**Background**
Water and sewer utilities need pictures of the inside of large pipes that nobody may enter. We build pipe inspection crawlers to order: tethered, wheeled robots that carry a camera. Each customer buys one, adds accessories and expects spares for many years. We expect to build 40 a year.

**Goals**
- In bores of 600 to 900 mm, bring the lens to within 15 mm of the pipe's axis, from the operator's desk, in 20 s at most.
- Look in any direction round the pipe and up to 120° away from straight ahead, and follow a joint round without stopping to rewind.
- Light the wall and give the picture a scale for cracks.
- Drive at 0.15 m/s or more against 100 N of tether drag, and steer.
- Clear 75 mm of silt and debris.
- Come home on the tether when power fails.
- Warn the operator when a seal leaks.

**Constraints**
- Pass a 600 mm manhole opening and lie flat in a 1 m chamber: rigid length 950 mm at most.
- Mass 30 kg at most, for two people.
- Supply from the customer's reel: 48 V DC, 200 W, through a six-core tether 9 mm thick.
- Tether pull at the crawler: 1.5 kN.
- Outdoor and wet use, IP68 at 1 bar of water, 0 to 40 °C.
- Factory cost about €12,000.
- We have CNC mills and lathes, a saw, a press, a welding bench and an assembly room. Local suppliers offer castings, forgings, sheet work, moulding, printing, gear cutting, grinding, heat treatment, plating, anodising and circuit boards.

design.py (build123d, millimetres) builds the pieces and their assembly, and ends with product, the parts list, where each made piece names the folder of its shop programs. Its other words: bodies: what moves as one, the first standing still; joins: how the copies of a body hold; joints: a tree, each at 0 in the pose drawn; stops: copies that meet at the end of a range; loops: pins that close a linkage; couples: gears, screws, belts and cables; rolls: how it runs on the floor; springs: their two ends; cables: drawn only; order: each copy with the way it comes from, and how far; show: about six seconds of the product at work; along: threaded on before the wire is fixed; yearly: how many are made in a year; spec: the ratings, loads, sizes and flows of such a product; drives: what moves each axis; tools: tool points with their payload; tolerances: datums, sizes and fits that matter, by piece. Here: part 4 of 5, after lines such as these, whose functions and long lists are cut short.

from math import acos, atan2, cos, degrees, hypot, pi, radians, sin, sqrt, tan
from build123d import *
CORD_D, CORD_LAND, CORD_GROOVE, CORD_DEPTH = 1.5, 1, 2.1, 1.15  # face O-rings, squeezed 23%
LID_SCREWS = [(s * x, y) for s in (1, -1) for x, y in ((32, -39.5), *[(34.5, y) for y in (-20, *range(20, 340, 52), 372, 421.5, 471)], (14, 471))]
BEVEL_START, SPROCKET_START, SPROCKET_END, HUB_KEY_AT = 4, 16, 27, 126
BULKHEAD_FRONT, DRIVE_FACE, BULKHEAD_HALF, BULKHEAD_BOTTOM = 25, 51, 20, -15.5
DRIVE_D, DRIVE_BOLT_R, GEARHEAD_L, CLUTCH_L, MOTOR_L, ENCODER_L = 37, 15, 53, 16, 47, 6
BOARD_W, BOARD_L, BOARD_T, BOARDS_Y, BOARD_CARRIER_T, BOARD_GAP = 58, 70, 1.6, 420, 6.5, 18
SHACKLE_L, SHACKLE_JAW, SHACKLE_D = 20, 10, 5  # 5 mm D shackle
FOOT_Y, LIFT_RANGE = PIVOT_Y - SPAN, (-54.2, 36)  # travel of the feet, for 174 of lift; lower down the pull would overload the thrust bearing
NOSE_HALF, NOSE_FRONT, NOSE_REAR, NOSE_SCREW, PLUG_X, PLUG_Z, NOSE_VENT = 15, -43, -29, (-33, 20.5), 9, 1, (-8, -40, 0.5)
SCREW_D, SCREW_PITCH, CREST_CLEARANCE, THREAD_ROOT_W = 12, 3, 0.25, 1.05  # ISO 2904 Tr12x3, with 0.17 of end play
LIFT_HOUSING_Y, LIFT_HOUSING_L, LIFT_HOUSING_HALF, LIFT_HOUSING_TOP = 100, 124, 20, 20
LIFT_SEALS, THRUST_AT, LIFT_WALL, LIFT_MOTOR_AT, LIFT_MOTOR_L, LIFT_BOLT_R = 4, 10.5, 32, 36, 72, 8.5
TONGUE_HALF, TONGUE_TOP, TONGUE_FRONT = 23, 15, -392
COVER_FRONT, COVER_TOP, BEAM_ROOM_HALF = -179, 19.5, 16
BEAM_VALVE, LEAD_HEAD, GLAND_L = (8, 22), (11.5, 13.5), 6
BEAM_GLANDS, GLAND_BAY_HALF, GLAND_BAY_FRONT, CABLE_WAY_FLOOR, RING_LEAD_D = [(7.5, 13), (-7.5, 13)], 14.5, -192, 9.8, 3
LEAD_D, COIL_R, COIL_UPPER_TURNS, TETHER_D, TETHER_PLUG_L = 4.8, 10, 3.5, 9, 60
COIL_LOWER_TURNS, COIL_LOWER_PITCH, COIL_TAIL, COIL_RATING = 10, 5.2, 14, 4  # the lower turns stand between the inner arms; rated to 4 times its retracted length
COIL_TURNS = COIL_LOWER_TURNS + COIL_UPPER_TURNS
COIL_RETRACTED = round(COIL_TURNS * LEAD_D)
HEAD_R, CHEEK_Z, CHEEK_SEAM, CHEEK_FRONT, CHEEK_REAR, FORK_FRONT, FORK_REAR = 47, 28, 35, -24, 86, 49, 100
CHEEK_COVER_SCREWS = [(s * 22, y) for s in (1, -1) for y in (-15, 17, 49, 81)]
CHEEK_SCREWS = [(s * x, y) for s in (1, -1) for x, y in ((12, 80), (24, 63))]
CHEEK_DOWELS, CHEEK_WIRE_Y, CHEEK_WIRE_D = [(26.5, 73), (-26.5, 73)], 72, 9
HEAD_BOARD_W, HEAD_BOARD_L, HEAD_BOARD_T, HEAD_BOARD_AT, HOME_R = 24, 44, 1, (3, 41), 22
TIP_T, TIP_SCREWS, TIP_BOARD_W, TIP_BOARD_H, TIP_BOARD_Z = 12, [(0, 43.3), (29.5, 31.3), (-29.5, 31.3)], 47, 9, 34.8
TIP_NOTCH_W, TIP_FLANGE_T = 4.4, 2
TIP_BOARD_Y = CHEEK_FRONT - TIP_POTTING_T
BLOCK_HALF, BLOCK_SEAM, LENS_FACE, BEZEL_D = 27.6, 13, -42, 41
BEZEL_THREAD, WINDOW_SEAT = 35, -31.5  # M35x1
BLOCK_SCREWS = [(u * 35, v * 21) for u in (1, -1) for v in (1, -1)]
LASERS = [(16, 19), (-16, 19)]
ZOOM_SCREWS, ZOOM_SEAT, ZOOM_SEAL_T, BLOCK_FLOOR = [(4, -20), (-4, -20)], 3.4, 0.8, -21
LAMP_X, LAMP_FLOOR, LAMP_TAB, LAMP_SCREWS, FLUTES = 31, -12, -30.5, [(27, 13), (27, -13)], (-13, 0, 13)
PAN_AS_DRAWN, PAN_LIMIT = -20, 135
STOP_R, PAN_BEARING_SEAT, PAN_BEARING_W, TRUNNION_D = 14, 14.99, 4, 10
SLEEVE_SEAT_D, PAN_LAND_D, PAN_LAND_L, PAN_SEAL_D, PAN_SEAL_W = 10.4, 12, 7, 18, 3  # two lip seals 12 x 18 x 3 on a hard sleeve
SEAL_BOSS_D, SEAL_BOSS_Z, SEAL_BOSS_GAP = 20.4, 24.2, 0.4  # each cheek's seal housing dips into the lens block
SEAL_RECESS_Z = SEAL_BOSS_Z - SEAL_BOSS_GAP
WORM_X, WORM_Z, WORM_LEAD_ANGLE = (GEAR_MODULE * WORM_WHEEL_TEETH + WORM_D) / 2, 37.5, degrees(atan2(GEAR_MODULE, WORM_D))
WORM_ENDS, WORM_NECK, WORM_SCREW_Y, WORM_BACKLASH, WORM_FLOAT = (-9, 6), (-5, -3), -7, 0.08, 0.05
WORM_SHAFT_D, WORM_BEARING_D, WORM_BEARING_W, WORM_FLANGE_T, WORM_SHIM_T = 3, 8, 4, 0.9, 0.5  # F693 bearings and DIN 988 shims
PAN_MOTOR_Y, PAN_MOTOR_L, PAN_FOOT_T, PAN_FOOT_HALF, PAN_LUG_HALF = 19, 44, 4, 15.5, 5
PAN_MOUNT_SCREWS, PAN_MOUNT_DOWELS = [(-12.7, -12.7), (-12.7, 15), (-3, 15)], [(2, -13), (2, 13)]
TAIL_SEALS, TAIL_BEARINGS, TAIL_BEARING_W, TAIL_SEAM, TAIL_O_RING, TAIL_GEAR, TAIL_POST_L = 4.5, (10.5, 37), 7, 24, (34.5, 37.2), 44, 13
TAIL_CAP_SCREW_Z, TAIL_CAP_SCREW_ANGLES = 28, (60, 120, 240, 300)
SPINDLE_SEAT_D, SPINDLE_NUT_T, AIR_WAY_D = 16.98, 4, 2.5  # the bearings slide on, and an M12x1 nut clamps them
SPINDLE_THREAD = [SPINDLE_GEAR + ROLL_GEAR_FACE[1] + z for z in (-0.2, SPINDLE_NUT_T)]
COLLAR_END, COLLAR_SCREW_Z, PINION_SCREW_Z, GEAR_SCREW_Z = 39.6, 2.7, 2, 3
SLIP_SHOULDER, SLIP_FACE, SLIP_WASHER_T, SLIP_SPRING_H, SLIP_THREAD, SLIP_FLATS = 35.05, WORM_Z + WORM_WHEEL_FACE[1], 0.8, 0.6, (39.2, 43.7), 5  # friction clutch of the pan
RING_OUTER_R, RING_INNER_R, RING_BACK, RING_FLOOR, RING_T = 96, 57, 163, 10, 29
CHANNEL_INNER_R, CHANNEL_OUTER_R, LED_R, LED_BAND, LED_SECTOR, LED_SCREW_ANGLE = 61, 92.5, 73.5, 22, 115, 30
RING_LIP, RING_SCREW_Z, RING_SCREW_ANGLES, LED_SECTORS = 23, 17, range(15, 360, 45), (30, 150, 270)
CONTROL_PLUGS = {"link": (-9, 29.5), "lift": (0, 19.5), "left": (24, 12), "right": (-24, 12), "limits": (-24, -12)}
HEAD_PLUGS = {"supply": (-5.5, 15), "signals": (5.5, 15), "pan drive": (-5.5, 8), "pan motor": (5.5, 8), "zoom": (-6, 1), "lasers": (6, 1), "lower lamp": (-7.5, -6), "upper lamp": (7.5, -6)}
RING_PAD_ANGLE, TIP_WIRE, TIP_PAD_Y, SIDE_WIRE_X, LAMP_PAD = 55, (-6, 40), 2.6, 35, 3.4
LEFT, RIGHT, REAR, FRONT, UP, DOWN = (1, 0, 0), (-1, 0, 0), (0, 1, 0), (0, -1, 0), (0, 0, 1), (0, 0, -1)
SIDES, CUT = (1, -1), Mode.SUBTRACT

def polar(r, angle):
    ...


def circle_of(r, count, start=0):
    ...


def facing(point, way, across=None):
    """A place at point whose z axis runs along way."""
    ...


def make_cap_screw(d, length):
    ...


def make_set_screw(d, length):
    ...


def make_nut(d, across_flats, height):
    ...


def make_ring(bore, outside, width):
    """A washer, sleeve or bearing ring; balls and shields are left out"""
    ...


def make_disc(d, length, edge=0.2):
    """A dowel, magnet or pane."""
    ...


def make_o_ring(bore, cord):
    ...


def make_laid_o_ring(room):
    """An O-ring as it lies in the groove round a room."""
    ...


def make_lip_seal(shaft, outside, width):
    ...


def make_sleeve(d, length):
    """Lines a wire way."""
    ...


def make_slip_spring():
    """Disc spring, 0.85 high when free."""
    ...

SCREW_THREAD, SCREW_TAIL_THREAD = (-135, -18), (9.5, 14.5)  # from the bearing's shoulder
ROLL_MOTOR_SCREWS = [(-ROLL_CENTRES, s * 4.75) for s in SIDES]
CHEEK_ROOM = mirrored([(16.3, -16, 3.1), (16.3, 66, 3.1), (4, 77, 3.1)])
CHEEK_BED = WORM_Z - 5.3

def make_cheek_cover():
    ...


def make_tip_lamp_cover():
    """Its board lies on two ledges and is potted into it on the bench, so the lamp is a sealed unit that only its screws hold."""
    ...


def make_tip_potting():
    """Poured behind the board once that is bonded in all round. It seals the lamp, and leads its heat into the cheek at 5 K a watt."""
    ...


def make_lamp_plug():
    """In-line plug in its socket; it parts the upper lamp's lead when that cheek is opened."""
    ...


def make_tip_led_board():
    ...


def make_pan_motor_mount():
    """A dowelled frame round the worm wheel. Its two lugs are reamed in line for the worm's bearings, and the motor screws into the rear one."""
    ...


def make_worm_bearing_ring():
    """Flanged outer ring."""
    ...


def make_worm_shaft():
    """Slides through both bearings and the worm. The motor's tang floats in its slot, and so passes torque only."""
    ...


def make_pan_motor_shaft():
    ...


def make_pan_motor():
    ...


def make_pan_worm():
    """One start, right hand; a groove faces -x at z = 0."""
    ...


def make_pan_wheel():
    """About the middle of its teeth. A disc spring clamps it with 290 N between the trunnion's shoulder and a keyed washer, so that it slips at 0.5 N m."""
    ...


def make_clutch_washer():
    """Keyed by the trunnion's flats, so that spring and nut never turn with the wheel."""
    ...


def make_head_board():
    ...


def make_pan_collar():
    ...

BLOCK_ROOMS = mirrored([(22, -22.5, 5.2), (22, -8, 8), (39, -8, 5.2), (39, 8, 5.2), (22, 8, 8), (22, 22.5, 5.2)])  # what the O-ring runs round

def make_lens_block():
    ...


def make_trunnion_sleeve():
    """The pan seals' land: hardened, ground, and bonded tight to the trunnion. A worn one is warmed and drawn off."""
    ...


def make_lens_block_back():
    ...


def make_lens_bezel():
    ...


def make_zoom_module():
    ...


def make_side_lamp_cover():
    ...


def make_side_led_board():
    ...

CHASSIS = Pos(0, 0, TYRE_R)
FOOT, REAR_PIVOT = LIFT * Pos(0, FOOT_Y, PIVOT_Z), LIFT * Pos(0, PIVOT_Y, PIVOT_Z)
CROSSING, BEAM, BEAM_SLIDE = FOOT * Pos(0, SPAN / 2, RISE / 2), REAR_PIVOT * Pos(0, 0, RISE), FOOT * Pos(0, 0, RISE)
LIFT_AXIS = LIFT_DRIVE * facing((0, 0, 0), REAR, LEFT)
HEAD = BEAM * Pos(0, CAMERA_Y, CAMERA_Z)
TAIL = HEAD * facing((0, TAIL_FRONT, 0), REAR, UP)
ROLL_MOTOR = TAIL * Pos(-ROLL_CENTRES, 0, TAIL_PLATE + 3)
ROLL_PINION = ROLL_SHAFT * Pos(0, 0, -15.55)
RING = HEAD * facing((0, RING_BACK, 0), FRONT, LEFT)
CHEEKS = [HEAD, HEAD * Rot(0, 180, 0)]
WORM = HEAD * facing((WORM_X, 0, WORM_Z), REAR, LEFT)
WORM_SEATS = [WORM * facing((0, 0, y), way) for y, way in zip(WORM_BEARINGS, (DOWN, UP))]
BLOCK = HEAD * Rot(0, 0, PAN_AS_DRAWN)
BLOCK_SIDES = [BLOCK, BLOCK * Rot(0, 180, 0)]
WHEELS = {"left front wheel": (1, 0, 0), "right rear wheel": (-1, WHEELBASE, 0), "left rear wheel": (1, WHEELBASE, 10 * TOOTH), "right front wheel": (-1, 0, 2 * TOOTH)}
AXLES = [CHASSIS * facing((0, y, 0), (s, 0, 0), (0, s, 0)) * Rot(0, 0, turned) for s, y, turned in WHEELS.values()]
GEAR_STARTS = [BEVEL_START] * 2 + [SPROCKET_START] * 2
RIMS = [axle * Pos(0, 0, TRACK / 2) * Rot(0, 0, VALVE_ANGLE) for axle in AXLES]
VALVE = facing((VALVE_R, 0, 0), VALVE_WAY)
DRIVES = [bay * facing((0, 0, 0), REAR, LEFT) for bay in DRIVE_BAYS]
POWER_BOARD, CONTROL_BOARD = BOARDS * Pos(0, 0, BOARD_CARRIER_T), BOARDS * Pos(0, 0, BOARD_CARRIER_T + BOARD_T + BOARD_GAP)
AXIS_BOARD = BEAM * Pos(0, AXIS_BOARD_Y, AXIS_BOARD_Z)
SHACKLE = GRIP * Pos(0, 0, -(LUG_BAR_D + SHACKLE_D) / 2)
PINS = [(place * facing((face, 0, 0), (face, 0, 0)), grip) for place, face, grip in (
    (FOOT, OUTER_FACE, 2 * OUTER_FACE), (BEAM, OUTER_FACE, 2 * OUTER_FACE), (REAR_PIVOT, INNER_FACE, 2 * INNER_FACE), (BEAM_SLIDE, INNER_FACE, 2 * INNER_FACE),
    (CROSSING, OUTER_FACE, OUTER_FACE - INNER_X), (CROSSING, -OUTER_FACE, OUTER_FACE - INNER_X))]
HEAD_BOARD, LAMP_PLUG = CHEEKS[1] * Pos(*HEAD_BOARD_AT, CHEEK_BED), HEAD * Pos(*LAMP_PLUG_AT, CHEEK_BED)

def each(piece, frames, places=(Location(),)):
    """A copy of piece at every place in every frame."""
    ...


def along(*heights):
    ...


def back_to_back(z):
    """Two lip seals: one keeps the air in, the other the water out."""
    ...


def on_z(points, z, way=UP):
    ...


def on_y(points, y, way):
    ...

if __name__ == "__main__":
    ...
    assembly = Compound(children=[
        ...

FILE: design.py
        *each(make_disc(3, 10), CHEEKS, on_z(CHEEK_DOWELS, CHEEK_Z - 4.5)),  # Cheek dowel
        *each(make_cap_screw(3, 10), CHEEKS, on_z(CHEEK_SCREWS, CHEEK_SEAM - 3.2)),  # Cheek screw
        *each(make_laid_o_ring(CHEEK_ROOM), CHEEKS, along(CHEEK_SEAM - CORD_DEPTH / 2)),  # Cheek O-ring
        *each(make_o_ring(10, CORD_D), CHEEKS, on_z([(0, CHEEK_WIRE_Y)], CHEEK_Z - CORD_DEPTH / 2)),  # Wire port O-ring
        HEAD_BOARD * make_head_board(),  # Head board-1
        *each(make_cheek_cover(), CHEEKS),  # Cheek cover
        *each(make_cap_screw(2.5, 8), CHEEKS, on_z(CHEEK_COVER_SCREWS, CHEEK_SEAM + 2)),  # Cheek cover screw
        *each(make_tip_led_board(), CHEEKS, on_y([(0, TIP_BOARD_Z)], TIP_BOARD_Y, FRONT)),  # Tip LED board
        *each(make_tip_lamp_cover(), CHEEKS),  # Tip lamp cover
        *each(make_tip_potting(), CHEEKS),  # Tip lamp potting
        LAMP_PLUG * make_lamp_plug(),  # Lamp plug-1
        *each(make_cap_screw(2, 6), CHEEKS, on_y(TIP_SCREWS, CHEEK_FRONT - TIP_FLANGE_T, FRONT)),  # Tip lamp screw
        *each(make_lip_seal(PAN_LAND_D, PAN_SEAL_D, PAN_SEAL_W), CHEEKS, back_to_back(SEAL_BOSS_Z + PAN_SEAL_W)),  # Pan seal
        *each(make_trunnion_sleeve(), BLOCK_SIDES, along(SEAL_RECESS_Z)),  # Trunnion sleeve
        *each(make_ring(12.6, 15, PAN_BEARING_W), CHEEKS, along(CHEEK_SEAM - PAN_BEARING_W)),  # Pan bearing outer ring
        *each(make_ring(TRUNNION_D, 12, PAN_BEARING_W), CHEEKS, along(CHEEK_SEAM - PAN_BEARING_W)),  # Pan bearing inner ring
        HEAD * make_pan_motor_mount(),  # Pan motor mount-1
        *each(make_cap_screw(2.5, 8), HEAD, on_z(PAN_MOUNT_SCREWS, CHEEK_SEAM + PAN_FOOT_T)),  # Pan mount screw, thread lock
        *each(make_disc(2, 8), HEAD, on_z(PAN_MOUNT_DOWELS, CHEEK_SEAM - 3)),  # Pan mount dowel
        *each(make_worm_bearing_ring(), WORM_SEATS),  # Worm bearing outer ring
        *each(make_ring(WORM_SHAFT_D, 6, WORM_BEARING_W), WORM_SEATS),  # Worm bearing inner ring
        *each(make_ring(WORM_SHAFT_D + 0.05, 5.95, WORM_SHIM_T), WORM, along(WORM_ENDS[0] - WORM_SHIM_T, WORM_ENDS[1])),  # Worm shim
        WORM * make_worm_shaft(),  # Worm shaft-1
        WORM * Pos(0, 0, PAN_MOTOR_Y) * make_pan_motor(),  # Pan motor-1
        WORM * Pos(0, 0, PAN_MOTOR_Y) * make_pan_motor_shaft(),  # Pan motor shaft-1
        WORM * make_pan_worm(),  # Pan worm-1
        HEAD * Pos(0, 0, WORM_Z) * make_pan_wheel(),  # Pan worm wheel-1
        BLOCK_SIDES[1] * Pos(0, 0, CHEEK_SEAM) * make_pan_collar(),  # Pan collar-1
        BLOCK * Pos(0, 0, SLIP_FACE) * make_clutch_washer(),  # Pan clutch washer-1
        BLOCK * Pos(0, 0, SLIP_FACE + SLIP_WASHER_T) * make_slip_spring(),  # Pan disc spring-1
        BLOCK * Pos(0, 0, SLIP_FACE + SLIP_WASHER_T + SLIP_SPRING_H) * make_nut(6, 10, 3),  # Pan clutch nut, thread lock-1
        *each(make_set_screw(2, 2.5), [BLOCK * facing((-6, 0, -CHEEK_SEAM - COLLAR_SCREW_Z), RIGHT), WORM * facing((0, -3.5, WORM_SCREW_Y), FRONT),
                                       ROLL_PINION * facing((0, 3.5, PINION_SCREW_Z), REAR)]),  # Small set screw, thread lock
        *each(make_sleeve(CHEEK_WIRE_D, 20), CHEEKS, on_z([(0, CHEEK_WIRE_Y)], CHEEK_SEAM, DOWN)),  # Cheek wire sleeve
        BLOCK * Pos(0, 0, -COLLAR_END) * make_sleeve(5, 18.5),  # Trunnion wire sleeve-1
        *each(make_ring(1.2, 3.3, 8), [cheek * facing((TIP_WIRE[0], CHEEK_FRONT, TIP_WIRE[1]), REAR) for cheek in CHEEKS]
              + [side * facing((SIDE_WIRE_X, LAMP_FLOOR, 0), REAR) for side in BLOCK_SIDES]),  # Lamp grommet

        BLOCK * make_lens_block(),  # Lens block-1
        BLOCK * make_lens_block_back(),  # Lens block back-1
        *each(make_laid_o_ring(BLOCK_ROOMS), BLOCK, on_y([(0, 0)], BLOCK_SEAM - CORD_DEPTH / 2, REAR)),  # Lens block O-ring
        BLOCK * Pos(0, HOME_R, 0.2 - BLOCK_HALF) * make_disc(6, 3),  # Home magnet-1
        *each(make_cap_screw(3, 10), BLOCK, on_y(BLOCK_SCREWS, BLOCK_SEAM + 4, REAR)),  # Lens block screw
        BLOCK * Pos(0, -STOP_R, BLOCK_HALF - 4.4) * make_disc(2, 6),  # Pan stop pin-1
        BLOCK * make_zoom_module(),  # Zoom camera module-1
        *each(make_ring(2, 5, ZOOM_SEAL_T), BLOCK, on_z(ZOOM_SCREWS, BLOCK_HALF - ZOOM_SEAT)),  # Zoom screw seal
        *each(make_cap_screw(2, 12), BLOCK, on_z(ZOOM_SCREWS, BLOCK_HALF - ZOOM_SEAT + ZOOM_SEAL_T)),  # Zoom screw, thread seal
        *each(make_disc(5, 12), BLOCK, on_y(LASERS, -26, FRONT)),  # Laser
        *each(make_o_ring(31, 1.5), BLOCK, on_y([(0, 0)], WINDOW_SEAT - 0.6, FRONT)),  # Window O-ring
        *each(make_disc(33.9, 2), BLOCK, on_y([(0, 0)], WINDOW_SEAT - 1.2, FRONT)),  # Window
        *each(make_lens_bezel(), BLOCK, on_y([(0, 0)], LENS_FACE, REAR)),  # Lens bezel
        *each(make_side_led_board(), BLOCK_SIDES, on_y([(0, 0)], LAMP_FLOOR, FRONT)),  # Side LED board
        *each(make_side_lamp_cover(), BLOCK_SIDES),  # Side lamp cover
        *each(make_cap_screw(2, 6), BLOCK_SIDES, on_y(LAMP_SCREWS, LAMP_TAB - 2, FRONT)),  # Side lamp screw
    ])


# ================================================================ product
def at(frame, x=0, y=0, z=0):
    return [round(v, 3) for v in (frame * Pos(x, y, z)).position]


def every(name, count, lot=0):
    """The names of count copies; lot 1 is the second such set."""
    return [f"{name}-{lot * count + k + 1}" for k in range(count)]


def one(*names, lot=0):
    return [f"{name}-{lot + 1}" for name in names]


def bearing(name, number):
    return [f"{name} bearing outer ring-{number}", f"{name} bearing inner ring-{number}"]


def thread(male, d, pitch, start, end):
    ends = [[0, 0, e] if isinstance(e, (int, float)) else list(e) for e in (start, end)]
    return {"male": male, "d": d, "pitch": pitch, "from": ends[0], "to": ends[1]}


def made(folder, stock, *threads, **more):
    return {"folder": folder, "material": stock[0], "finish": stock[1], **({"threads": list(threads)} if threads else {}), **more}


def bought(name, stock=None, grams=None, *threads, **more):
    entry = {"bought": name, "material": stock and stock[0], "finish": stock and stock[1], "grams": grams, "threads": list(threads), **more}
    return {key: value for key, value in entry.items() if value}


def put(copies, way=None, travel=30):
    return {"put": [copies] if isinstance(copies, str) else copies, **({"from": list(way), "travel": travel} if way else {})}


def way_of(frame, x=0, y=0, z=0):
    return [round(a - b, 4) for a, b in zip((frame * Pos(x, y, z)).position, frame.position)]


ALUMINIUM, STAINLESS, STAINLESS_SHEET = ("aluminium 6061-T6", "anodised aluminium"), ("stainless steel 316", "stainless steel"), ("stainless steel 304", "stainless steel")
HARD_STAINLESS, SPRING_STAINLESS = ("stainless steel 420", "stainless steel"), ("stainless spring steel 301", "stainless steel")
BRASS, BRONZE, ACETAL, STEEL = ("brass C360", "brass"), ("phosphor bronze", "bronze"), ("acetal (POM)", "black plastic"), ("steel", "steel")
NITRILE, TYRE_RUBBER, CLEAR_RESIN = ("rubber NBR", "black rubber"), ("rubber NR", "black rubber"), ("resin", "clear")
GREEN_BOARD, WHITE_BOARD, A2 = ("FR4", "green plastic"), ("FR4", "white plastic"), STAINLESS_SHEET
DRIVE_UNIT = "DC gear motor 37 mm 24 V 60 W, 186:1, 30 rpm, 9 N m, 11.5 N m peak, with electric clutch and encoder"
LIFT_UNIT = "DC gear motor 26 mm 24 V 20 W, 50:1, 160 rpm, with encoder"
ROLL_UNIT = "DC gear motor 13 mm 12 V 2 W, 275:1, with slip clutch and encoder"
PAN_UNIT = "DC gear motor 10 mm 12 V 2 W, 32:1, with encoder"
SLIP_RING, TUBE = "capsule slip ring 12.5 mm, 18 ways, 2 A, gold contacts", "inner tube 3.00-4 with bent Schrader valve"
FASTENERS = {
    "Lid screw, thread lock": "ISO4762 M3x10", "Carrier screw, thread seal": "ISO4762 M5x25", "Bulkhead screw, thread lock": "ISO4762 M4x45",
    "Shoe stud, thread lock": "ROD M5x52", "Shoe nut, thread lock": "ISO4032 M5", "Guide pin": "ISO2338 6x32", "Vent screw": "ISO4762 M3x6",
    "Bulkhead dowel": "ISO2338 3x8", "Gearhead screw, thread lock": "ISO7380 M3x30", "Rim bolt, thread lock": "ISO4762 M6x12", "Rim nut": "ISO4032 M6", "Wheel screw, thread lock": "ISO4762 M6x16",
    "Wheel washer": "ISO7089 M6", "Axle washer": "ISO7089 M8", "Axle end screw, thread lock": "ISO4762 M8x16", "Board carrier screw": "ISO10642 M3x10", "Board screw": "ISO4762 M3x8",
    "Base front screw, thread lock": "ISO4762 M5x16", "Base rear screw, thread lock": "ISO4762 M5x12", "Base dowel": "ISO2338 3x10", "Tab screw": "ISO4762 M2.5x6", "Nose screw": "ISO10642 M2.5x12",
    "Lift housing screw, thread lock": "ISO10642 M4x12", "Thrust nut, thread lock": "ISO4035 M10x1", "Lift motor screw, thread lock": "ISO4762 M2.5x8", "Guard screw": "ISO7380 M4x8",
    "Pin clip": "DIN6799 6", "Beam cover screw": "ISO4762 M3x16", "Accessory screw": "ISO10642 M3x6", "Axis board screw": "ISO4762 M2.5x5", "Bracket screw, thread lock": "ISO10642 M2.5x10",
    "Ring set screw": "ISO4026 M3x4", "Ring board screw": "ISO4762 M2.5x6", "Ring screw, thread seal": "ISO4762 M3x20", "Holder screw": "ISO4762 M3x30",
    "Camera front screw, thread lock": "ISO4762 M4x16", "Camera rear screw, thread lock": "ISO4762 M4x16", "Spindle screw, thread lock": "ISO10642 M3x10", "Gear set screw, thread lock": "ISO4026 M3x4",
    "Rotation motor screw, thread lock": "ISO4762 M1.6x6", "Motor plate screw": "ISO10642 M3x8", "Tail cap screw": "ISO10642 M2.5x6", "Cheek dowel": "ISO2338 3x10",
    "Cheek screw": "ISO4762 M3x10", "Cheek cover screw": "ISO4762 M2.5x8", "Tip lamp screw": "ISO4762 M2x6", "Pan mount screw, thread lock": "ISO4762 M2.5x8", "Small set screw, thread lock": "ISO4026 M2x2.5",
    "Pan clutch nut, thread lock": "ISO4035 M6", "Pan mount dowel": "ISO2338 2x8", "Lug screw, thread lock": "ISO4762 M5x16", "Duct screw, thread lock": "ISO7380 M3x6", "Base nose screw, thread lock": "ISO4762 M3x20",
    "Lens block screw": "ISO4762 M3x10", "Pan stop pin": "ISO2338 2x6", "Zoom screw, thread seal": "ISO4762 M2x12", "Side lamp screw": "ISO4762 M2x6",
}
O_RINGS = {"Carrier O-ring": "28x2", "Wire port O-ring": "10x1.5", "Lift cap O-ring": "28x2", "Ring outer O-ring": "181x2", "Ring wiper O-ring": "182x2", "Ring inner O-ring": "122x2",
           "Spindle O-ring": "26x2", "Tail cap O-ring": "40x2", "Window O-ring": "31x1.5"}

PIECES = {
    "Body": made("body", ALUMINIUM),
    "Body lid": made("body_lid", STAINLESS_SHEET),
    "Lid gasket": made("lid_gasket", NITRILE),
    "Bearing carrier": made("bearing_carrier", ALUMINIUM),
    "Driven axle": made("driven_axle", HARD_STAINLESS),
    "Chain axle": made("chain_axle", HARD_STAINLESS),
    "Chain shoe": made("chain_shoe", ACETAL),
    "Motor bulkhead": made("motor_bulkhead", ALUMINIUM),
    "Axle extension": made("axle_extension", ALUMINIUM),
    "Rim half": made("rim_half", ("steel DC01", "zinc steel")),
    "Board carrier": made("board_carrier", ("PA12", "white plastic")),
    "Power board": made("power_board", GREEN_BOARD),
    "Control board": made("control_board", GREEN_BOARD),
    "Lift base": made("lift_base", ALUMINIUM),
    "Front tab": made("front_tab", ALUMINIUM),
    "Nose block": made("nose_block", ACETAL, thread(False, 4, 0.7, (PLUG_X, NOSE_FRONT, PLUG_Z), (PLUG_X, NOSE_FRONT + 11.2, PLUG_Z))),
    "Grease plug": made("grease_plug", BRASS, thread(True, 4, 0.7, -1.4, -10)),
    "Screw hood": made("screw_hood", STAINLESS_SHEET),
    "Lift housing": made("lift_housing", ALUMINIUM, *[thread(False, 30, 1, (0, a, 0), (0, b, 0)) for a, b in ((2.7, 9), (LIFT_HOUSING_L - 2.7, LIFT_HOUSING_L - 9))]),

    "Thrust cap": made("thrust_cap", ALUMINIUM, thread(True, 30, 1, 2.7, 7.5)),
    "Lift end cap": made("lift_end_cap", ALUMINIUM, thread(True, 30, 1, 2.7, 7.5)),
    "Lift screw": made("lift_screw", STAINLESS, thread(True, 10, 1, *SCREW_TAIL_THREAD)),
    "Guard plate": made("guard_plate", SPRING_STAINLESS),
    "Crosshead nut": made("crosshead", BRONZE),
    "Foot slider": made("foot_slider", ACETAL),
    "Beam slider": made("beam_slider", ACETAL),
    "Outer arm": made("outer_arm", STAINLESS_SHEET),
    "Inner arm": made("inner_arm", STAINLESS_SHEET),
    "Tie bar": made("tie_bar", STAINLESS),
    "Outer pin": made("outer_pin", HARD_STAINLESS),
    "Inner pin": made("inner_pin", HARD_STAINLESS),
    "Centre pin": made("centre_pin", HARD_STAINLESS),
    "Top beam": made("top_beam", ALUMINIUM),
    "Beam cover": made("beam_cover", ALUMINIUM),
    "Beam gasket": made("beam_gasket", NITRILE),
    "Axis board": made("axis_board", GREEN_BOARD),
    "Camera bracket": made("camera_bracket", ALUMINIUM),
    "Ring housing": made("ring_housing", ALUMINIUM),
    "Ring cover": made("ring_cover", ("acrylic", "clear")),
    "Ring LED board": made("ring_led_board", WHITE_BOARD),
    "Ring holder": made("ring_holder", ALUMINIUM),
    "Rotation housing": made("rotation_housing", ALUMINIUM),
    "Bearing spacer": made("bearing_spacer", ALUMINIUM),
    "Rotation spindle": made("rotation_spindle", STAINLESS, thread(True, 12, 1, *SPINDLE_THREAD)),
    "Rotation gear": made("rotation_gear", BRASS),
    "Rotation pinion": made("rotation_pinion", STAINLESS),
    "Motor plate": made("motor_plate", ALUMINIUM),
    "Tail cap": made("tail_cap", ALUMINIUM),
    "Fork base": made("fork_base", ALUMINIUM),
    "Cheek plate": made("cheek_plate", ALUMINIUM),
    "Head board": made("head_board", GREEN_BOARD),
    "Cheek cover": made("cheek_cover", ALUMINIUM),
    "Tip LED board": made("tip_led_board", WHITE_BOARD),
    "Tip lamp cover": made("tip_lamp_cover", CLEAR_RESIN),
    "Pan motor mount": made("pan_motor_mount", ALUMINIUM),
    "Pan worm wheel": made("pan_wheel", BRONZE),
    "Pan clutch washer": made("clutch_washer", STAINLESS_SHEET),
    "Pan collar": made("pan_collar", BRASS),
    "Lens block": made("lens_block", ALUMINIUM, thread(False, BEZEL_THREAD, 1, (0, LENS_FACE + 2, 0), (0, LENS_FACE + 8.9, 0))),
    "Lens block back": made("lens_block_back", ALUMINIUM),
    "Lens bezel": made("lens_bezel", ACETAL, thread(True, BEZEL_THREAD, 1, 3.6, 7.3)),
    "Side LED board": made("side_led_board", WHITE_BOARD),
    "Side lamp cover": made("side_lamp_cover", CLEAR_RESIN),
    "Trunnion sleeve": made("trunnion_sleeve", HARD_STAINLESS),
    "Worm shaft": made("worm_shaft", STAINLESS),
    "Spindle spacer": made("spindle_spacer", ALUMINIUM),
    "Duct cover": made("duct_cover", STAINLESS_SHEET),
    "Gear guard": made("gear_guard", ("PA12", "white plastic")),
    "Towing lug": made("towing_lug", STAINLESS),
    "Bevel pinion": made("bevel_pinion", ("case-hardening steel 16MnCr5", "steel")),

    **{name: bought(size, A2) for name, size in FASTENERS.items()},
    **{name: bought(f"ORING {size}", NITRILE) for name, size in O_RINGS.items()},
    **{f"{name} bearing {ring} ring": bought(f"BEARING {size}") for name, size in (("Axle", 6004), ("Thrust", 6000), ("Spindle", 6903)) for ring in ("outer", "inner")},
    **{f"Pan bearing {ring} ring": bought("thin-section ball bearing 6700, 10 x 15 x 4", STEEL, 1) for ring in ("outer", "inner")},
    **{f"Worm bearing {ring} ring": bought("flanged ball bearing F693, 3 x 8 x 4", STEEL, 0.5) for ring in ("outer", "inner")},
    "Worm shim": bought("shim washer DIN 988 3 x 6 x 0.5", STEEL),
    "Carrier circlip": bought("light spiral circlip for a 42 bore, 0.8 thick", A2, flexible=True),
    "Spindle circlip": bought("light spiral circlip without lugs for a 30 bore, 0.8 thick", A2, flexible=True),
    "Spindle nut, thread lock": bought("thin hexagon lock nut M12x1, 16 across, 4 thick", BRASS, None, thread(False, 12, 1, 0, SPINDLE_NUT_T)),
    "Axle circlip": bought("circlip DIN 471 15 x 1", A2, flexible=True),
    "Pinion bearing": bought("drawn cup needle bearing HK 1812, 18 x 24 x 12", STEEL, 13),
    "Cheek O-ring": bought("O-ring 77 x 1.5", NITRILE),
    "Lens block O-ring": bought("O-ring 70 x 1.5", NITRILE),
    "Zoom screw seal": bought("bonded seal washer M2, stainless with a nitrile lip", A2),
    "Axle seal": bought("rotary shaft lip seal DIN 3760 19 x 42 x 7", NITRILE, 12),
    "Lift screw seal": bought("rotary shaft lip seal 12 x 19 x 5", NITRILE, 2),
    "Spindle seal": bought("rotary shaft lip seal 24 x 32 x 4", NITRILE, 2),
    "Pan seal": bought("rotary shaft lip seal 12 x 18 x 3", NITRILE, 1),
    "Bevel key": bought("parallel key DIN 6885 A 5 x 5 x 22", STEEL),
    "Pinion key": bought("parallel key DIN 6885 A 3 x 3 x 16", STEEL),
    "Sprocket key": bought("parallel key DIN 6885 A 5 x 5 x 10", STEEL),
    "Hub key": bought("parallel key DIN 6885 A 6 x 6 x 28", A2),
    "Sprocket": bought("sprocket 05B-1, 14 teeth, bore 15 with keyway", STEEL),
    "Chain": bought("roller chain 05B-1, 102 links, with a rivet link", STEEL, 150),
    "Bevel wheel": bought("bevel gear module 1.5, 30 teeth, hardened, bore 15 with keyway", STEEL),
    "Drive gearhead": bought(DRIVE_UNIT, STEEL, 380, *[thread(False, 3, 0.5, (*p, 0), (*p, 6)) for p in circle_of(DRIVE_BOLT_R, 4, 45)]),
    "Drive clutch": bought(DRIVE_UNIT, STEEL, 85),
    "Drive motor": bought(DRIVE_UNIT, ("steel", "blackened steel"), 245),
    "Drive encoder": bought(DRIVE_UNIT, ("PBT-GF30", "black plastic"), 12),
    "Drive shaft": bought(DRIVE_UNIT, STEEL, 20),
    "Tyre": bought("pneumatic tyre 3.00-4 (260 x 85), diamond tread", TYRE_RUBBER, 720),  # 256 x 80 on this rim
    "Inner tube": bought(TUBE, ("rubber", "black rubber"), 150),
    "Tyre valve": bought(TUBE, BRASS, 8, thread(True, 7.7, 0.794, *[at(VALVE, z=z) for z in (19, 29)])),
    "Valve cap": bought("valve cap 8V1", ("PP", "black plastic"), 1, thread(False, 7.7, 0.794, 0, 9)),
    "Board standoff": bought("hexagon standoff M3 x 18, male and female", A2, None, thread(True, 3, 0.5, 0, -5), thread(False, 3, 0.5, BOARD_GAP, BOARD_GAP - 8)),
    "Tail standoff": bought("hexagon standoff M3 x 13, male and female", A2, None, thread(True, 3, 0.5, 0, -5), thread(False, 3, 0.5, TAIL_POST_L, TAIL_POST_L - 8)),
    "Carrier insert": bought("INSERT M3x6"),
    "Thermal pad": bought("soft thermal pad 36 x 26 x 8, 6 W/mK", ("silicone", "grey plastic"), 20),
    "Lift limit sensor": bought("Hall limit sensor 5 V, trips at 6.9 mT, potted 8 x 3, with lead", ("PBT-GF30", "black plastic"), 0.3),
    "Lift pressure sensor": bought("analogue pressure sensor 5 V, 8 x 3, with lead", ("PBT-GF30", "black plastic"), 0.3),
    "Limit magnet": bought("MAGNET 6x3"),
    "Home magnet": bought("MAGNET 6x3"),
    "Tether socket": bought("keyed bulkhead socket M16, 6 poles, 60 V 8 A, IP68", A2, 30, thread(True, 16, 1.5, 0, -8), thread(True, 16, 1, 3, 9)),
    "Tether plug": bought("keyed cable plug M16, 6 poles, 60 V 8 A, IP68, with strain relief", A2, 70, thread(False, 16, 1, 0, 6)),
    "Lead socket": bought("keyed bulkhead socket M12, 8 poles, 30 V 2 A, IP68", A2, 12, thread(True, 12, 1, 0, -8), thread(True, 12, 1, 3, 9)),
    "Lead plug": bought("keyed right-angle cable plug M12, 8 poles, 30 V 2 A, IP68, with strain relief", A2, 18, thread(False, 12, 1, 0, 6)),
    "Lift socket": bought("keyed blind-mate socket 8 mm, 8 poles, 30 V 1.5 A, IP68, potted, with lead", ("PBT-GF30", "black plastic"), 3),
    "Lift plug": bought("keyed blind-mate plug 8 mm, 8 poles, 30 V 1.5 A, IP68, potted, with floating nose", ("PBT-GF30", "black plastic"), 3),
    "Camera socket": bought("keyed bulkhead socket M12, 17 poles, 30 V 1.5 A, IP68", A2, 10, thread(True, 12, 1, 0, -6), thread(True, 12, 1, 3, 9)),
    "Camera plug": bought("keyed right-angle cable plug M12, 17 poles, 30 V 1.5 A, IP68, with strain relief", A2, 18, thread(False, 12, 1, 0, 6)),
    "Ring socket": bought("keyed bulkhead socket M8, 3 poles, 30 V 3 A, IP68", A2, 5, thread(True, 8, 1, 0, -6), thread(True, 8, 1, 3, 9)),
    "Ring plug": bought("keyed cable plug M8, 3 poles, 30 V 3 A, IP68, with strain relief", A2, 6, thread(False, 8, 1, 0, 6)),
    "Lead gland": bought("sealing cable gland M8 for 3.5 to 5 mm, IP68, with strain relief", A2, 4, thread(True, 8, 1.25, 0, -5)),
    "Ring lead gland": bought("sealing cable gland M8 for 2.5 to 3.5 mm, IP68, with strain relief", A2, 4, thread(True, 8, 1.25, 0, -5)),
    "Coiled lead": bought(f"retractile spiral cord, 6 cores, polyurethane, {LEAD_D} mm, {COIL_TURNS} turns of {2 * COIL_R} mm mean diameter, "
                          f"coil {COIL_RETRACTED} mm retracted, rated to {COIL_RATING * COIL_RETRACTED} mm extended", ("TPU", "black rubber"), 36, flexible=True),
    "Tether shackle": bought("D shackle 5 mm, 2.7 kN working load", STAINLESS, None, thread(False, SHACKLE_D, 0.8, *[(0, SHACKLE_JAW / 2 + y, 0) for y in (0, SHACKLE_D)])),
    "Shackle pin, thread lock": bought("screw pin M5 of the D shackle", STAINLESS, None, thread(True, SHACKLE_D, 0.8, *[(0, SHACKLE_JAW / 2 + y, 0) for y in (-1, SHACKLE_D)])),
    "Tether grip": bought("wire mesh cable grip with offset rope eye, for 8 to 10 mm, 2 kN working load", STAINLESS, 30),
    "Fill valve": bought("pressure fill valve M6 with face seal and cap", A2, 4, thread(True, 6, 1, 0, -5)),  # each housing is filled to 0.2 bar
    "Lift motor": bought(LIFT_UNIT, ("steel", "blackened steel"), 205, *[thread(False, 2.5, 0.45, (*p, 0), (*p, 5.5)) for p in circle_of(LIFT_BOLT_R, 4, 45)]),
    "Lift motor shaft": bought(LIFT_UNIT, STEEL, 4),
    "Pivot bush": bought("flanged polymer plain bush 8 x 10 x 6", ACETAL),
    "Lamp grommet": bought("sealing wire grommet for a 3 mm hole", ("silicone", "black rubber")),
    "Tip lamp potting": bought("heat-conducting polyurethane potting resin", ("resin", "white plastic"), 2),
    "Lamp plug": bought("wire-to-wire plug and socket, 2 poles, 1.25 mm pitch, 50 V 1 A", ("PA6", "white plastic")),
    **{f"{name} wire sleeve": bought(f"insulating sleeve {d} x 0.2, cut {length} long", ("PVC", "black plastic")) for name, d, length in (("Cheek", CHEEK_WIRE_D, 20), ("Trunnion", 5, 18.5))},
    "Rotation motor": bought(ROLL_UNIT, STEEL, 30, *[thread(False, 1.6, 0.35, (0, v, 0), (0, v, 4)) for _, v in ROLL_MOTOR_SCREWS]),
    "Rotation motor shaft": bought(ROLL_UNIT, STEEL, 1),
    "Slip ring stator": bought(SLIP_RING, ("ABS", "black plastic"), 6),
    "Slip ring rotor": bought(SLIP_RING, ("ABS", "black plastic"), 2),
    "Slip ring coupling": bought("silicone sleeve 5.8 x 8.2, cut 5 long", ("silicone", "grey plastic")),  # turns the rotor, takes up run-out and pulls free
    "Pan motor": bought(PAN_UNIT, STEEL, 19, thread(True, 7, 0.5, 0, -4)),
    "Pan motor shaft": bought(PAN_UNIT, STEEL, 0.6),
    "Pan worm": bought("worm module 0.5, one start, bore 3", STEEL, None, thread(False, 2, 0.4, (0, -3.5, WORM_SCREW_Y), (0, -1, WORM_SCREW_Y))),
    "Pan disc spring": bought("disc spring DIN 2093 B 12.5 x 6.2 x 0.5, free height 0.85", ("spring steel", "blackened steel")),
    "Zoom camera module": bought("block camera module, 10x optical zoom, 12 V 3 W", ("PC", "black plastic"), 80, *[thread(False, 2, 0.4, (*p, 16), (*p, 12)) for p in ZOOM_SCREWS]),
    "Laser": bought("laser module 650 nm 1 mW class 2, 5 V, 5 x 12, sealed front", ("brass C360", "blackened steel"), 2),
    "Window": bought("sapphire window 33.9 x 2", ("glass", "clear"), 7),
}

BODIES = {
    "chassis": ["Body-1"],
    **{name: [f"{'Driven' if i < 2 else 'Chain'} axle-{i % 2 + 1}", *(one("Bevel key", "Bevel wheel", lot=i) if i < 2 else one("Sprocket key", lot=i - 2)),
              *one("Hub key", "Axle circlip", "Sprocket", "Axle extension", "Tyre", "Inner tube", "Tyre valve", "Valve cap", "Axle washer", "Axle end screw, thread lock", lot=i),
              *every("Axle bearing inner ring", 2, i), *every("Rim half", 2, i), *every("Rim bolt, thread lock", 4, i), *every("Rim nut", 4, i),
              *every("Wheel washer", 2, i), *every("Wheel screw, thread lock", 2, i)]
       for i, name in enumerate(WHEELS)},
    **{f"{side} pinion": one("Drive shaft", "Pinion key", "Bevel pinion", lot=i) for i, side in enumerate(("left", "right"))},
    "lift screw": one("Lift screw", "Thrust bearing inner ring", "Thrust nut, thread lock", "Lift motor shaft"),
    "crosshead": one("Crosshead nut", "Limit magnet", "Guide pin") + every("Foot slider", 2),
    # The pins are counted with their arms, though they are free to turn in them
    "outer arms": every("Outer arm", 2) + every("Centre pin", 2) + every("Outer pin", 2) + every("Pin clip", 2) + every("Pin clip", 2, 2),
    "inner arms": every("Inner arm", 2) + every("Inner pin", 2) + every("Pin clip", 2, 1) + every("Pivot bush", 2, 1) + ["Tie bar-1"],
    "beam slider": ["Beam slider-1"],
    "beam": [*one("Top beam", "Beam cover", "Beam gasket", "Axis board", "Camera bracket", "Ring housing", "Ring cover", "Ring inner O-ring", "Ring holder", "Rotation housing",
                  "Camera front screw, thread lock", "Camera rear screw, thread lock", "Spindle circlip", "Bearing spacer", "Motor plate", "Rotation motor", "Slip ring stator", "Tail cap",
                  "Tail cap O-ring", "Ring lead gland", "Ring outer O-ring", "Ring wiper O-ring", "Ring socket", "Ring plug", "Camera socket", "Camera plug"),
             *every("Fill valve", 2, 1), *every("Pivot bush", 2, 2),
             *[copy for name, count in (("Beam cover screw", 8), ("Accessory screw", 4), ("Axis board screw", 2), ("Lead gland", 2), ("Bracket screw, thread lock", 6), ("Spindle seal", 2),
                                        ("Ring set screw", 8), ("Ring LED board", 3), ("Ring board screw", 6), ("Ring screw, thread seal", 2), ("Holder screw", 2),
                                        ("Spindle bearing outer ring", 2), ("Rotation motor screw, thread lock", 2), ("Tail standoff", 2), ("Motor plate screw", 2), ("Tail cap screw", 4))
               for copy in every(name, count)]],
    "rotation pinion": one("Rotation motor shaft", "Rotation pinion") + ["Small set screw, thread lock-3"],
    "fork": [*one("Fork base", "Rotation spindle", "Spindle O-ring", "Rotation gear", "Gear set screw, thread lock", "Slip ring rotor", "Slip ring coupling", "Head board", "Pan motor mount", "Pan motor",
                  "Spindle spacer", "Spindle nut, thread lock", "Lamp plug"),
             *[copy for name, count in (("Spindle bearing inner ring", 2), ("Spindle screw, thread lock", 4), ("Cheek plate", 2), ("Cheek dowel", 4), ("Cheek screw", 8),
                                        ("Cheek O-ring", 2), ("Wire port O-ring", 2), ("Cheek cover", 2), ("Cheek cover screw", 16), ("Tip LED board", 2), ("Tip lamp cover", 2), ("Tip lamp screw", 6),
                                        ("Pan seal", 4), ("Pan bearing outer ring", 2), ("Pan mount screw, thread lock", 3), ("Pan mount dowel", 2), ("Worm bearing outer ring", 2),
                                        ("Cheek wire sleeve", 2), ("Lamp grommet", 2), ("Tip lamp potting", 2))
               for copy in every(name, count)]],
    "pan worm": one("Pan motor shaft", "Worm shaft", "Pan worm") + every("Worm bearing inner ring", 2) + every("Worm shim", 2) + ["Small set screw, thread lock-2"],
    # The worm wheel is counted with the lens block, though it slips on it above 0.5 N m
    "lens block": [*one("Lens block", "Lens block back", "Lens block O-ring", "Pan stop pin", "Zoom camera module", "Window O-ring", "Window", "Lens bezel", "Pan worm wheel", "Pan collar",
                        "Home magnet", "Pan clutch washer", "Pan disc spring", "Pan clutch nut, thread lock", "Small set screw, thread lock", "Trunnion wire sleeve"), *every("Lamp grommet", 2, 1),
                   *[copy for name, count in (("Pan bearing inner ring", 2), ("Lens block screw", 4), ("Zoom screw, thread seal", 2), ("Zoom screw seal", 2), ("Laser", 2),
                                              ("Side LED board", 2), ("Side lamp cover", 2), ("Side lamp screw", 4), ("Trunnion sleeve", 2)) for copy in every(name, count)]],
}
AXLE_NAMES = [BODIES[name][0] for name in WHEELS]

JOINS = [
    # Seals, bushes, m6 dowels and k6 bearing seats are drawn at their nominal sizes; their standard oversize makes the press fit
    *[[copy, f"Bearing carrier-{i + 1}", "press"] for i in range(4) for copy in every("Axle seal", 2, i) + every("Axle bearing outer ring", 2, i)],
    *[[copy, axle, "press"] for i, axle in enumerate(AXLE_NAMES) for copy in every("Axle bearing inner ring", 2, i)],
    *[[copy, "Body-1", "press"] for copy in every("Bulkhead dowel", 2) + ["Base dowel-1"]],
    *[[copy, "Board carrier-1", "press"] for copy in every("Carrier insert", 4)],  # knurled, and melted in
    *[[copy, "Body-1", "glue"] for copy in every("Lift limit sensor", 2)],
    ["Tether shackle-1", "Towing lug-1", "linked"], ["Tether grip-1", "Tether shackle-1", "linked"],
    *[[f"Pivot bush-{k + 1}", host, "press"] for k, host in enumerate(["Lift base-1"] * 2 + every("Inner arm", 2) + ["Top beam-1"] * 2)],
    *[["Tie bar-1", arm, "press"] for arm in every("Inner arm", 2)],
    *[[copy, f"Motor bulkhead-{i + 1}", "press"] for i in range(2) for copy in every("Pinion bearing", 2, i)],
    *[[*one("Bevel pinion", "Drive shaft", lot=i), "glue"] for i in range(2)],  # retaining compound, so that reversals don't work the key
    *[[copy, "Thrust cap-1", "press"] for copy in every("Lift screw seal", 2)],
    ["Thrust bearing inner ring-1", "Lift screw-1", "press"], ["Limit magnet-1", "Crosshead nut-1", "glue"],
    *[["Guide pin-1", copy, "press"] for copy in ["Crosshead nut-1", *every("Foot slider", 2)]],
    ["Lift socket-1", "Body-1", "glue"], ["Lift plug-1", "Lift housing-1", "glue"], ["Lift pressure sensor-1", "Lift motor-1", "glue"],
    *[[copy, "Rotation housing-1", "press"] for copy in every("Spindle seal", 2)], ["Slip ring stator-1", "Motor plate-1", "glue"],
    *[["Slip ring coupling-1", copy, "press"] for copy in one("Slip ring rotor", "Rotation spindle")],
    *[[copy, "Fork base-1", "press"] for copy in every("Cheek dowel", 4)],
    *[[*one("Pan bearing outer ring", "Cheek plate", lot=i), "press"] for i in range(2)],
    *[[copy, f"Cheek plate-{i + 1}", "press"] for i in range(2) for copy in every("Pan seal", 2, i)],
    *[[copy, "Lens block-1", "glue"] for copy in every("Trunnion sleeve", 2)],
    *[[copy, "Cheek plate-1", "press"] for copy in every("Pan mount dowel", 2)],
    *[[copy, "Pan motor mount-1", "press"] for copy in every("Worm bearing outer ring", 2)],
    *[[copy, "Worm shaft-1", "glue"] for copy in every("Worm bearing inner ring", 2)],  # retaining compound, so that the sliding seats don't creep
    *[[*one(name, "Tip lamp cover", lot=i), "glue"] for i in range(2) for name in ("Tip LED board", "Tip lamp potting")], ["Lamp plug-1", "Cheek plate-1", "glue"],
    # The side lamps are potted under their covers in clear silicone, which is not drawn
    *[[copy, "Lens block-1", "glue"] for copy in every("Laser", 2) + every("Side LED board", 2) + every("Side lamp cover", 2) + ["Trunnion wire sleeve-1"]],
    *[[copy, host, "press"] for copy, host in zip(every("Lamp grommet", 4), every("Cheek cover", 2) + ["Lens block-1"] * 2)],
    *[[copy, "Fork base-1", "glue"] for copy in every("Cheek wire sleeve", 2)], ["Head board-1", "Cheek plate-2", "glue"],
    ["Pan stop pin-1", "Lens block-1", "press"], ["Home magnet-1", "Lens block back-1", "glue"],
]


def joint(name, kind, on, moves, frame, axis, travel=None):
    return {"name": name, "type": kind, "on": on, "moves": moves, "at": at(frame), "axis": list(axis), **({"range": list(travel)} if travel else {})}


PAN_RANGE = -PAN_LIMIT - PAN_AS_DRAWN, PAN_LIMIT - PAN_AS_DRAWN
JOINTS = [
    *[joint(name, "hinge", "chassis", name, axle * Pos(0, 0, 64), LEFT) for name, axle in zip(WHEELS, AXLES)],
    *[joint(f"{side} pinion", "hinge", "chassis", f"{side} pinion", drive * Pos(0, 0, DRIVE_FACE), REAR) for side, drive in zip(("left", "right"), DRIVES)],
    joint("lift", "slide", "chassis", "crosshead", FOOT, REAR, LIFT_RANGE),
    joint("lift screw", "hinge", "chassis", "lift screw", LIFT_AXIS * Pos(0, 0, THRUST_AT), REAR),
    joint("outer arms", "hinge", "crosshead", "outer arms", FOOT, LEFT),
    joint("inner arms", "hinge", "chassis", "inner arms", REAR_PIVOT, LEFT),
    joint("beam", "hinge", "outer arms", "beam", BEAM, LEFT),
    joint("beam slider", "slide", "beam", "beam slider", BEAM_SLIDE, REAR),
    joint("camera rotation", "hinge", "beam", "fork", TAIL, REAR),
    joint("rotation pinion", "hinge", "beam", "rotation pinion", ROLL_MOTOR, REAR),
    joint("camera pan", "hinge", "fork", "lens block", HEAD, UP, PAN_RANGE),
    joint("pan worm", "hinge", "fork", "pan worm", WORM, REAR),
]


def chassis_order():
    steps = [put("Body-1"), put(every("Bulkhead dowel", 2) + every("Lift limit sensor", 2) + ["Lift socket-1"], DOWN, 60), put(one("Base dowel", "Lead socket"), UP)]
    outward = [(s, 0, 0) for s, _, _ in WHEELS.values()]
    inward = [(-s, 0, 0) for s, _, _ in WHEELS.values()]
    for i, (name, axle) in enumerate(zip(WHEELS, AXLES)):
        steps += [
            {"group": f"{name} shaft", "steps": [
                put(AXLE_NAMES[i]), put(bearing("Axle", 2 * i + 1), inward[i], 60), put(bearing("Axle", 2 * i + 2), outward[i], 85), put(BODIES[name][1], way_of(axle, x=1))]},
            {"group": f"{name} carrier", "steps": [
                put(one("Bearing carrier", lot=i)), put(f"@{name} shaft", outward[i], 110), put(one("Carrier circlip", lot=i), outward[i], 70),
                *[put(seal, outward[i], 70) for seal in every("Axle seal", 2, i)], put(one("Carrier O-ring", lot=i), inward[i], 45)]},
            put(f"@{name} carrier", outward[i], 45), put(every("Carrier screw, thread seal", 4, i), outward[i], 45)]
    for i, (s, _, _) in enumerate(WHEELS.values()):
        gears = [("Sprocket", SPROCKET_END)] + [("Bevel wheel", SPROCKET_START)] * (i < 2) + [("Axle circlip", GEAR_STARTS[i])]
        steps += [{"put": one(gear, lot=i), "path": [[-s * (end - GEAR_STARTS[i] + 3.3), 0, 0], [0, 0, -50]]} for gear, end in gears]
    # All six leads are laid in the duct, the motors' with their drives beside the body, before it is closed
    steps += [{"put": ["Duct cover-1"], "path": [[0, 0, -4], [0, 55, 0], [0, 0, -50]]}, {"put": ["Gear guard-1"], "path": [[0, 0, -2], [0, 55, 0], [0, 0, -50]]},
              put(every("Duct cover", 4)[1:], DOWN, 60), put(every("Duct screw, thread lock", 11), DOWN, 60)]
    for i, (motor_way, shaft_way) in enumerate(((REAR, FRONT), (FRONT, REAR))):
        steps += [
            {"group": f"gear motor {i + 1}", "steps": [
                put(one("Drive gearhead", "Drive clutch", "Drive motor", "Drive encoder", "Drive shaft", lot=i)), put(one("Pinion key", lot=i), way_of(DRIVES[i], x=1))]},
            {"group": f"drive {i + 1}", "steps": [
                put(one("Motor bulkhead", lot=i)), *[put(needles, motor_way) for needles in every("Pinion bearing", 2, i)], put(f"@gear motor {i + 1}", motor_way),
                put(every("Gearhead screw, thread lock", 4, i), shaft_way, 35), put(one("Bevel pinion", lot=i), shaft_way)]},
            {"put": [f"@drive {i + 1}"], "path": [[-4.5 * motor_way[1], 0, 0], [0, 0, -60]]},
            put(every("Bulkhead screw, thread lock", 4, i), DOWN, 60)]
    return steps + [
        {"put": every("Chain", 2), "in_place": "wound"},  # laid over the sprockets and closed with a rivet link
        put(every("Shoe stud, thread lock", 2), DOWN, 60), put(every("Shoe nut, thread lock", 4)[::2], DOWN), put(every("Chain shoe", 2), DOWN), put(every("Shoe nut, thread lock", 4)[1::2], DOWN),
        {"group": "board carrier", "steps": [put("Board carrier-1"), put(every("Carrier insert", 4), DOWN)]},
        put("@board carrier", DOWN, 50), put(every("Board carrier screw", 2) + ["Thermal pad-1"], DOWN, 60), put("Power board-1", DOWN, 50), put(every("Board standoff", 4), DOWN, 50),
        put("Control board-1", DOWN), put(every("Board screw", 4), DOWN), put(one("Tether socket", "Towing lug", "Fill valve"), REAR),
        put(every("Lug screw, thread lock", 4), REAR),
        put("Lid gasket-1", DOWN), put("Body lid-1", DOWN), put(every("Lid screw, thread lock", len(LID_SCREWS)), DOWN)]


def pinned(pin, number):
    place, grip = PINS[number - 1]
    return [put(pin, way_of(place, z=1), grip + 10), put(f"Pin clip-{number}", way_of(place, x=-1), 15)]


def lift_order():
    return [
        {"group": "lift spindle", "steps": [
            put("Thrust cap-1"), put(one("Lift screw seal", "Lift cap O-ring"), REAR), put("Lift screw seal-2", REAR), put("Lift screw-1", FRONT, 45), put(bearing("Thrust", 1), REAR),
            put("Thrust nut, thread lock-1", REAR), {**put("Crosshead nut-1", FRONT, 100), "lead": SCREW_PITCH, "at": at(LIFT_AXIS)}, put("Limit magnet-1", DOWN)]},
        {"group": "lift drive", "steps": [
            put("Lift housing-1"), put(one("Lift motor", "Lift motor shaft"), REAR, 105), put(every("Lift motor screw, thread lock", 4), FRONT, 45), put("@lift spindle", FRONT, 40),
            put("Lift plug-1", DOWN), put("Lift pressure sensor-1", REAR), put("Lift cap O-ring-2", REAR), put("Lift end cap-1", REAR), put("Fill valve-2", REAR), put("Screw hood-1", FRONT, 140)]},
        # The three leads are drawn through their glands, crimped and plugged to the axis board before the beam is closed
        {"group": "beam cover", "steps": [put("Beam cover-1"), put("Lead gland-2", FRONT), put("Ring lead gland-1", FRONT), put("Fill valve-3", UP), put("Lead gland-1", REAR)]},
        {"group": "top beam", "steps": [
            put("Top beam-1"), put(["Pivot bush-5", *every("Accessory screw", 2)], LEFT), put(["Pivot bush-6", *every("Accessory screw", 2, 1)], RIGHT),
            put("Axis board-1", UP), put(every("Axis board screw", 2), UP), put("Beam gasket-1", UP), put("@beam cover", UP), put(every("Beam cover screw", 8), DOWN),
            put("Beam slider-1", LEFT, 55)]},
        {"group": "lift", "steps": [
            put("Lift base-1"), put("Pivot bush-1", LEFT), put("Pivot bush-2", RIGHT), put("@lift drive", UP, 40),
            put(every("Lift housing screw, thread lock", 4) + every("Foot slider", 2), DOWN), put("Guide pin-1", LEFT, 50),
            put("Guard plate-1", UP), put(every("Guard screw", 2), UP), put("Inner arm-2", RIGHT), put("Tie bar-1", LEFT, 60), put("@top beam", LEFT, 70), put("Inner arm-1", LEFT),
            *pinned("Inner pin-1", 3), *pinned("Inner pin-2", 4), put("Pivot bush-3", LEFT), put("Pivot bush-4", RIGHT),
            put("Outer arm-1", LEFT), put("Outer arm-2", RIGHT), *pinned("Outer pin-1", 1), *pinned("Outer pin-2", 2), *pinned("Centre pin-1", 5), *pinned("Centre pin-2", 6)]},
        put("@lift", UP), {"put": every("Base front screw, thread lock", 2), "path": [[0, 0, 45], [0, -140, 0]]}, {"put": every("Base rear screw, thread lock", 2), "path": [[0, 0, 30], [0, 260, 0]]},
        put(every("Base nose screw, thread lock", 2), UP), put("Nose block-1", FRONT), put(one("Grease plug", "Vent screw"), FRONT), put("Nose screw-1", LEFT), put("Nose screw-2", RIGHT),
        put("Front tab-1", FRONT), put(every("Tab screw", 2), FRONT), {"put": ["Lead plug-1"], "path": [[0, 0, 20], [0, 240, 0]]},
        {"put": ["Coiled lead-1"], "in_place": "threaded"}]  # it is wired to its plug and the axis board before the beam is closed


def camera_order():
    ahead, behind, set_screw = way_of(BLOCK, y=-1), way_of(BLOCK, y=1), way_of(BLOCK, x=-1)

    def cheek(i, way):
        return [put([*every("Cheek dowel", 2, i), f"Wire port O-ring-{i + 1}"], way), put(one("Cheek wire sleeve", lot=i), way),
                {"group": f"cheek {i + 1}", "steps": [put(one("Cheek plate", lot=i)), *[put(seal, [-v for v in way]) for seal in every("Pan seal", 2, i)[::-1]]]},
                put(f"@cheek {i + 1}", way), put(every("Cheek screw", 4, i), way)]

    def trunnion(i, way, *keepers):
        return [put(bearing("Pan", i + 1), way), *[put(keeper, way) for keeper in one(*keepers)]]

    def cheek_cover(i, way):
        return [put(one("Cheek O-ring", lot=i), way), put(one("Cheek cover", lot=i), way), put(every("Cheek cover screw", 8, i), way),
                {"group": f"tip lamp {i + 1}", "steps": [
                    put(one("Tip lamp cover", lot=i)), put(one("Tip LED board", lot=i), REAR), {"put": one("Tip lamp potting", lot=i), "in_place": "poured"}]},
                put(one("Lamp grommet", lot=i), FRONT), put(f"@tip lamp {i + 1}", FRONT), put(every("Tip lamp screw", 3, i), FRONT)]

    return [
        {"group": "lens block", "steps": [
            put("Lens block-1"), put("Trunnion sleeve-1", UP), put(["Trunnion sleeve-2", "Trunnion wire sleeve-1"], DOWN), put(every("Lamp grommet", 2, 1), ahead, 40),
            put(every("Laser", 2) + every("Side LED board", 2) + ["Window O-ring-1"], ahead, 40), put("Window-1", ahead), put("Lens bezel-1", ahead),
            put(every("Side lamp cover", 2), ahead), put(every("Side lamp screw", 4), ahead), put("Zoom camera module-1", behind, 50),
            put(every("Zoom screw seal", 2), UP), put(every("Zoom screw, thread seal", 2) + ["Pan stop pin-1"], UP), put("Lens block O-ring-1", behind), put("Lens block back-1", behind),
            put(every("Lens block screw", 4), behind), put("Home magnet-1", DOWN)]},
        {"group": "pan drive", "steps": [
            put("Pan motor mount-1"), *[{"put": bearing("Worm", k + 1), "path": [[0, s * WORM_BEARING_W, 0], [0, 0, 20]]} for k, s in enumerate(SIDES)],
            put("Pan worm-1", UP), put(every("Worm shim", 2), UP), put("Worm shaft-1", REAR, 40), put("Small set screw, thread lock-2", UP), put(one("Pan motor", "Pan motor shaft"), REAR)]},
        {"group": "fork", "steps": [
            put("Fork base-1"), *cheek(1, DOWN), put("@lens block", UP, 80), *cheek(0, UP), *trunnion(1, DOWN, "Pan collar"), put("Small set screw, thread lock-1", set_screw, 35),
            *trunnion(0, UP, "Pan worm wheel", "Pan clutch washer", "Pan disc spring", "Pan clutch nut, thread lock"),
            put("@pan drive", (0, *polar(1, 90 - WORM_LEAD_ANGLE)), 15), put(every("Pan mount dowel", 2), UP), put(every("Pan mount screw, thread lock", 3) + ["Lamp plug-1"], UP),
            *cheek_cover(0, UP), put("Head board-1", DOWN),
            put("Spindle O-ring-1", REAR), put("Rotation spindle-1", REAR), put(every("Spindle screw, thread lock", 4), REAR)]},
        {"group": "rotation drive", "steps": [
            put("Motor plate-1"), put(one("Rotation motor", "Rotation motor shaft"), REAR), put(every("Rotation motor screw, thread lock", 2), FRONT), put("Rotation pinion-1", FRONT),
            put("Small set screw, thread lock-3", way_of(ROLL_PINION, y=1)), put(one("Slip ring stator", "Slip ring rotor"), REAR), put("Slip ring coupling-1", FRONT)]},
        {"group": "tail cap", "steps": [put("Tail cap-1"), put("Camera socket-1", UP), put("Fill valve-4", RIGHT)]},
        # The slip ring's three plugs are fed through the spindle to the head board, and only then is the lower cheek closed
        {"group": "camera", "steps": [
            put("Rotation housing-1"), put(bearing("Spindle", 2), FRONT, 50), put(one("Bearing spacer", "Spindle spacer"), FRONT, 45), put(bearing("Spindle", 1), FRONT), put("Spindle circlip-1", FRONT),
            put("Spindle seal-2", FRONT), put("Spindle seal-1", FRONT), put("@fork", FRONT, 65), put("Rotation gear-1", REAR), put("Spindle nut, thread lock-1", REAR), put("Gear set screw, thread lock-1", RIGHT),
            put(every("Tail standoff", 2) + ["Tail cap O-ring-1"], REAR), put("@rotation drive", REAR), put(every("Motor plate screw", 2), REAR, 55), *cheek_cover(1, DOWN),
            put("@tail cap", REAR, 90), *[put(screw, way_of(TAIL, *polar(1, a))) for screw, a in zip(every("Tail cap screw", 4), TAIL_CAP_SCREW_ANGLES)], put("Camera plug-1", UP)]},
        {"group": "light ring", "steps": [
            put("Ring housing-1"), put("Ring socket-1", REAR), put(every("Ring LED board", 3), FRONT),
            put(every("Ring board screw", 6), FRONT), put(one("Ring outer O-ring", "Ring wiper O-ring", "Ring inner O-ring"), FRONT), put("Ring cover-1", FRONT),
            *[put(screw, way_of(RING, *polar(1, a))) for screw, a in zip(every("Ring set screw", 8), RING_SCREW_ANGLES)], put("Ring plug-1", REAR)]},
        {"group": "camera in its bracket", "steps": [put("Camera bracket-1"), put("@camera", DOWN, 45), put(one("Camera front screw, thread lock", "Camera rear screw, thread lock"), UP)]},
        put("@camera in its bracket", UP, 60), put(every("Bracket screw, thread lock", 3), LEFT), put(every("Bracket screw, thread lock", 3, 1), RIGHT),
        put("Ring holder-1", UP), put(every("Holder screw", 2), UP, 65), put("@light ring", FRONT, 230), put(every("Ring screw, thread seal", 2), REAR, 60)]


def wheel_order():
    steps = []
    for i, (name, (s, _, _)) in enumerate(WHEELS.items()):
        out, back, (outer_half, inner_half) = (s, 0, 0), (-s, 0, 0), every("Rim half", 2, i)
        steps += [
            put(one("Hub key", lot=i), way_of(AXLES[i], x=1)), put(one("Axle extension", lot=i), out, 85),
            {"group": name, "steps": [
                put(one("Inner tube", "Tyre valve", lot=i)), {"put": one("Tyre", lot=i), "in_place": "opened"},  # the flat tube is tucked into the tyre
                put(inner_half, back, 50), put(outer_half, out, 50),
                put(every("Rim bolt, thread lock", 4, i), out, 55), put(every("Rim nut", 4, i), back, 45), put(one("Valve cap", lot=i), way_of(RIMS[i] * VALVE, z=1))]},
            put(f"@{name}", out, 55), put(every("Wheel washer", 2, i) + one("Axle washer", lot=i), out, 60),
            put(every("Wheel screw, thread lock", 2, i) + one("Axle end screw, thread lock", lot=i), out, 60)]
    return steps + [put("Tether plug-1", REAR), put("Tether shackle-1", way_of(SHACKLE, z=1)), {"put": ["Tether grip-1"], "in_place": "threaded"},
                    put("Shackle pin, thread lock-1", way_of(SHACKLE, y=-1))]


def run(frame, *points):
    return [Vector(*at(frame, *point)) for point in points]


def plug(board, place):
    return run(board, (*place, BOARD_T))


def cable(d, body, corners, finish="black rubber", ends_on=None):
    """A lead along straight runs, with a bend of 3.3 diameters' radius at each corner."""
    ways = [(b - a).normalized() for a, b in zip(corners, corners[1:])]
    points = [(corners[0], ways[0])]
    for corner, before, after in zip(corners[1:], ways, ways[1:]):
        lead = 3.3 * d * tan(radians(before.get_angle(after)) / 2)
        points += [(corner - before * lead, before), (corner + after * lead, after)]
    through = [[body, *[[round(v, 3) for v in vector] for vector in pair]] for pair in points + [(corners[-1], ways[-1])]]
    through[-1][0] = ends_on or body
    return {"d": d, "finish": finish, "through": through}


def to_control_board(socket, x, z, y, low):
    """From the duct's end, down behind the gear guard and up into a socket of the control board."""
    u, v = CONTROL_PLUGS[socket]
    return run(CHASSIS, (x, y, z), (x, y, low), (u, BOARDS_Y - v, low)) + plug(CONTROL_BOARD, (u, v))

def beam_lead(place, gland):
    """From the axis board through a gland, and along the tongue into the camera bracket."""
    (x, z), low = gland, (CABLE_WAY_FLOOR + TONGUE_TOP) / 2
    return plug(AXIS_BOARD, place) + run(BEAM, (x, -155, z), (x, COVER_FRONT - GLAND_L - 1, z), (x, GLAND_BAY_FRONT, low), (x, -288, low))


def to_head_board(socket, x, y, z):
    """From the wire way, over the lower cheek's floor and down to a socket of the head board."""
    u, v = HEAD_PLUGS[socket]
    return run(CHEEKS[1], (x, y, z)) + run(HEAD_BOARD, (u, v + 7, z - CHEEK_BED), (u, v, HEAD_BOARD_T))


def from_head_board(socket, z):
    u, v = HEAD_PLUGS[socket]
    return run(HEAD_BOARD, (u, v, HEAD_BOARD_T), (u, v - 7, z - CHEEK_BED))


def to_tip_lamp(cheek):
    x, z = TIP_WIRE
    return run(cheek, (-8.8, 19, 41.3), (-8.8, -5, 41.3), (x, -13, z), (x, TIP_BOARD_Y - BOARD_T, z))


def lamp_cores(frame, x, y, z, pads):
    """The two cores of a lamp's lead, from the edge of its board to the pads."""
    return [(run(frame, *[(x + k * u, y - BOARD_T - high, z + k * v) for k, high in ((0, 0), (0.4, 1.6), (1, 0))]), colour) for (u, v), colour in zip(pads, PAIR)]


def ring_link(start, end):
    return run(RING, *[(*polar(LED_R, a), RING_FLOOR + BOARD_T + z) for a, z in ((start, 0), ((start + end) / 2, 2), (end, 0))])
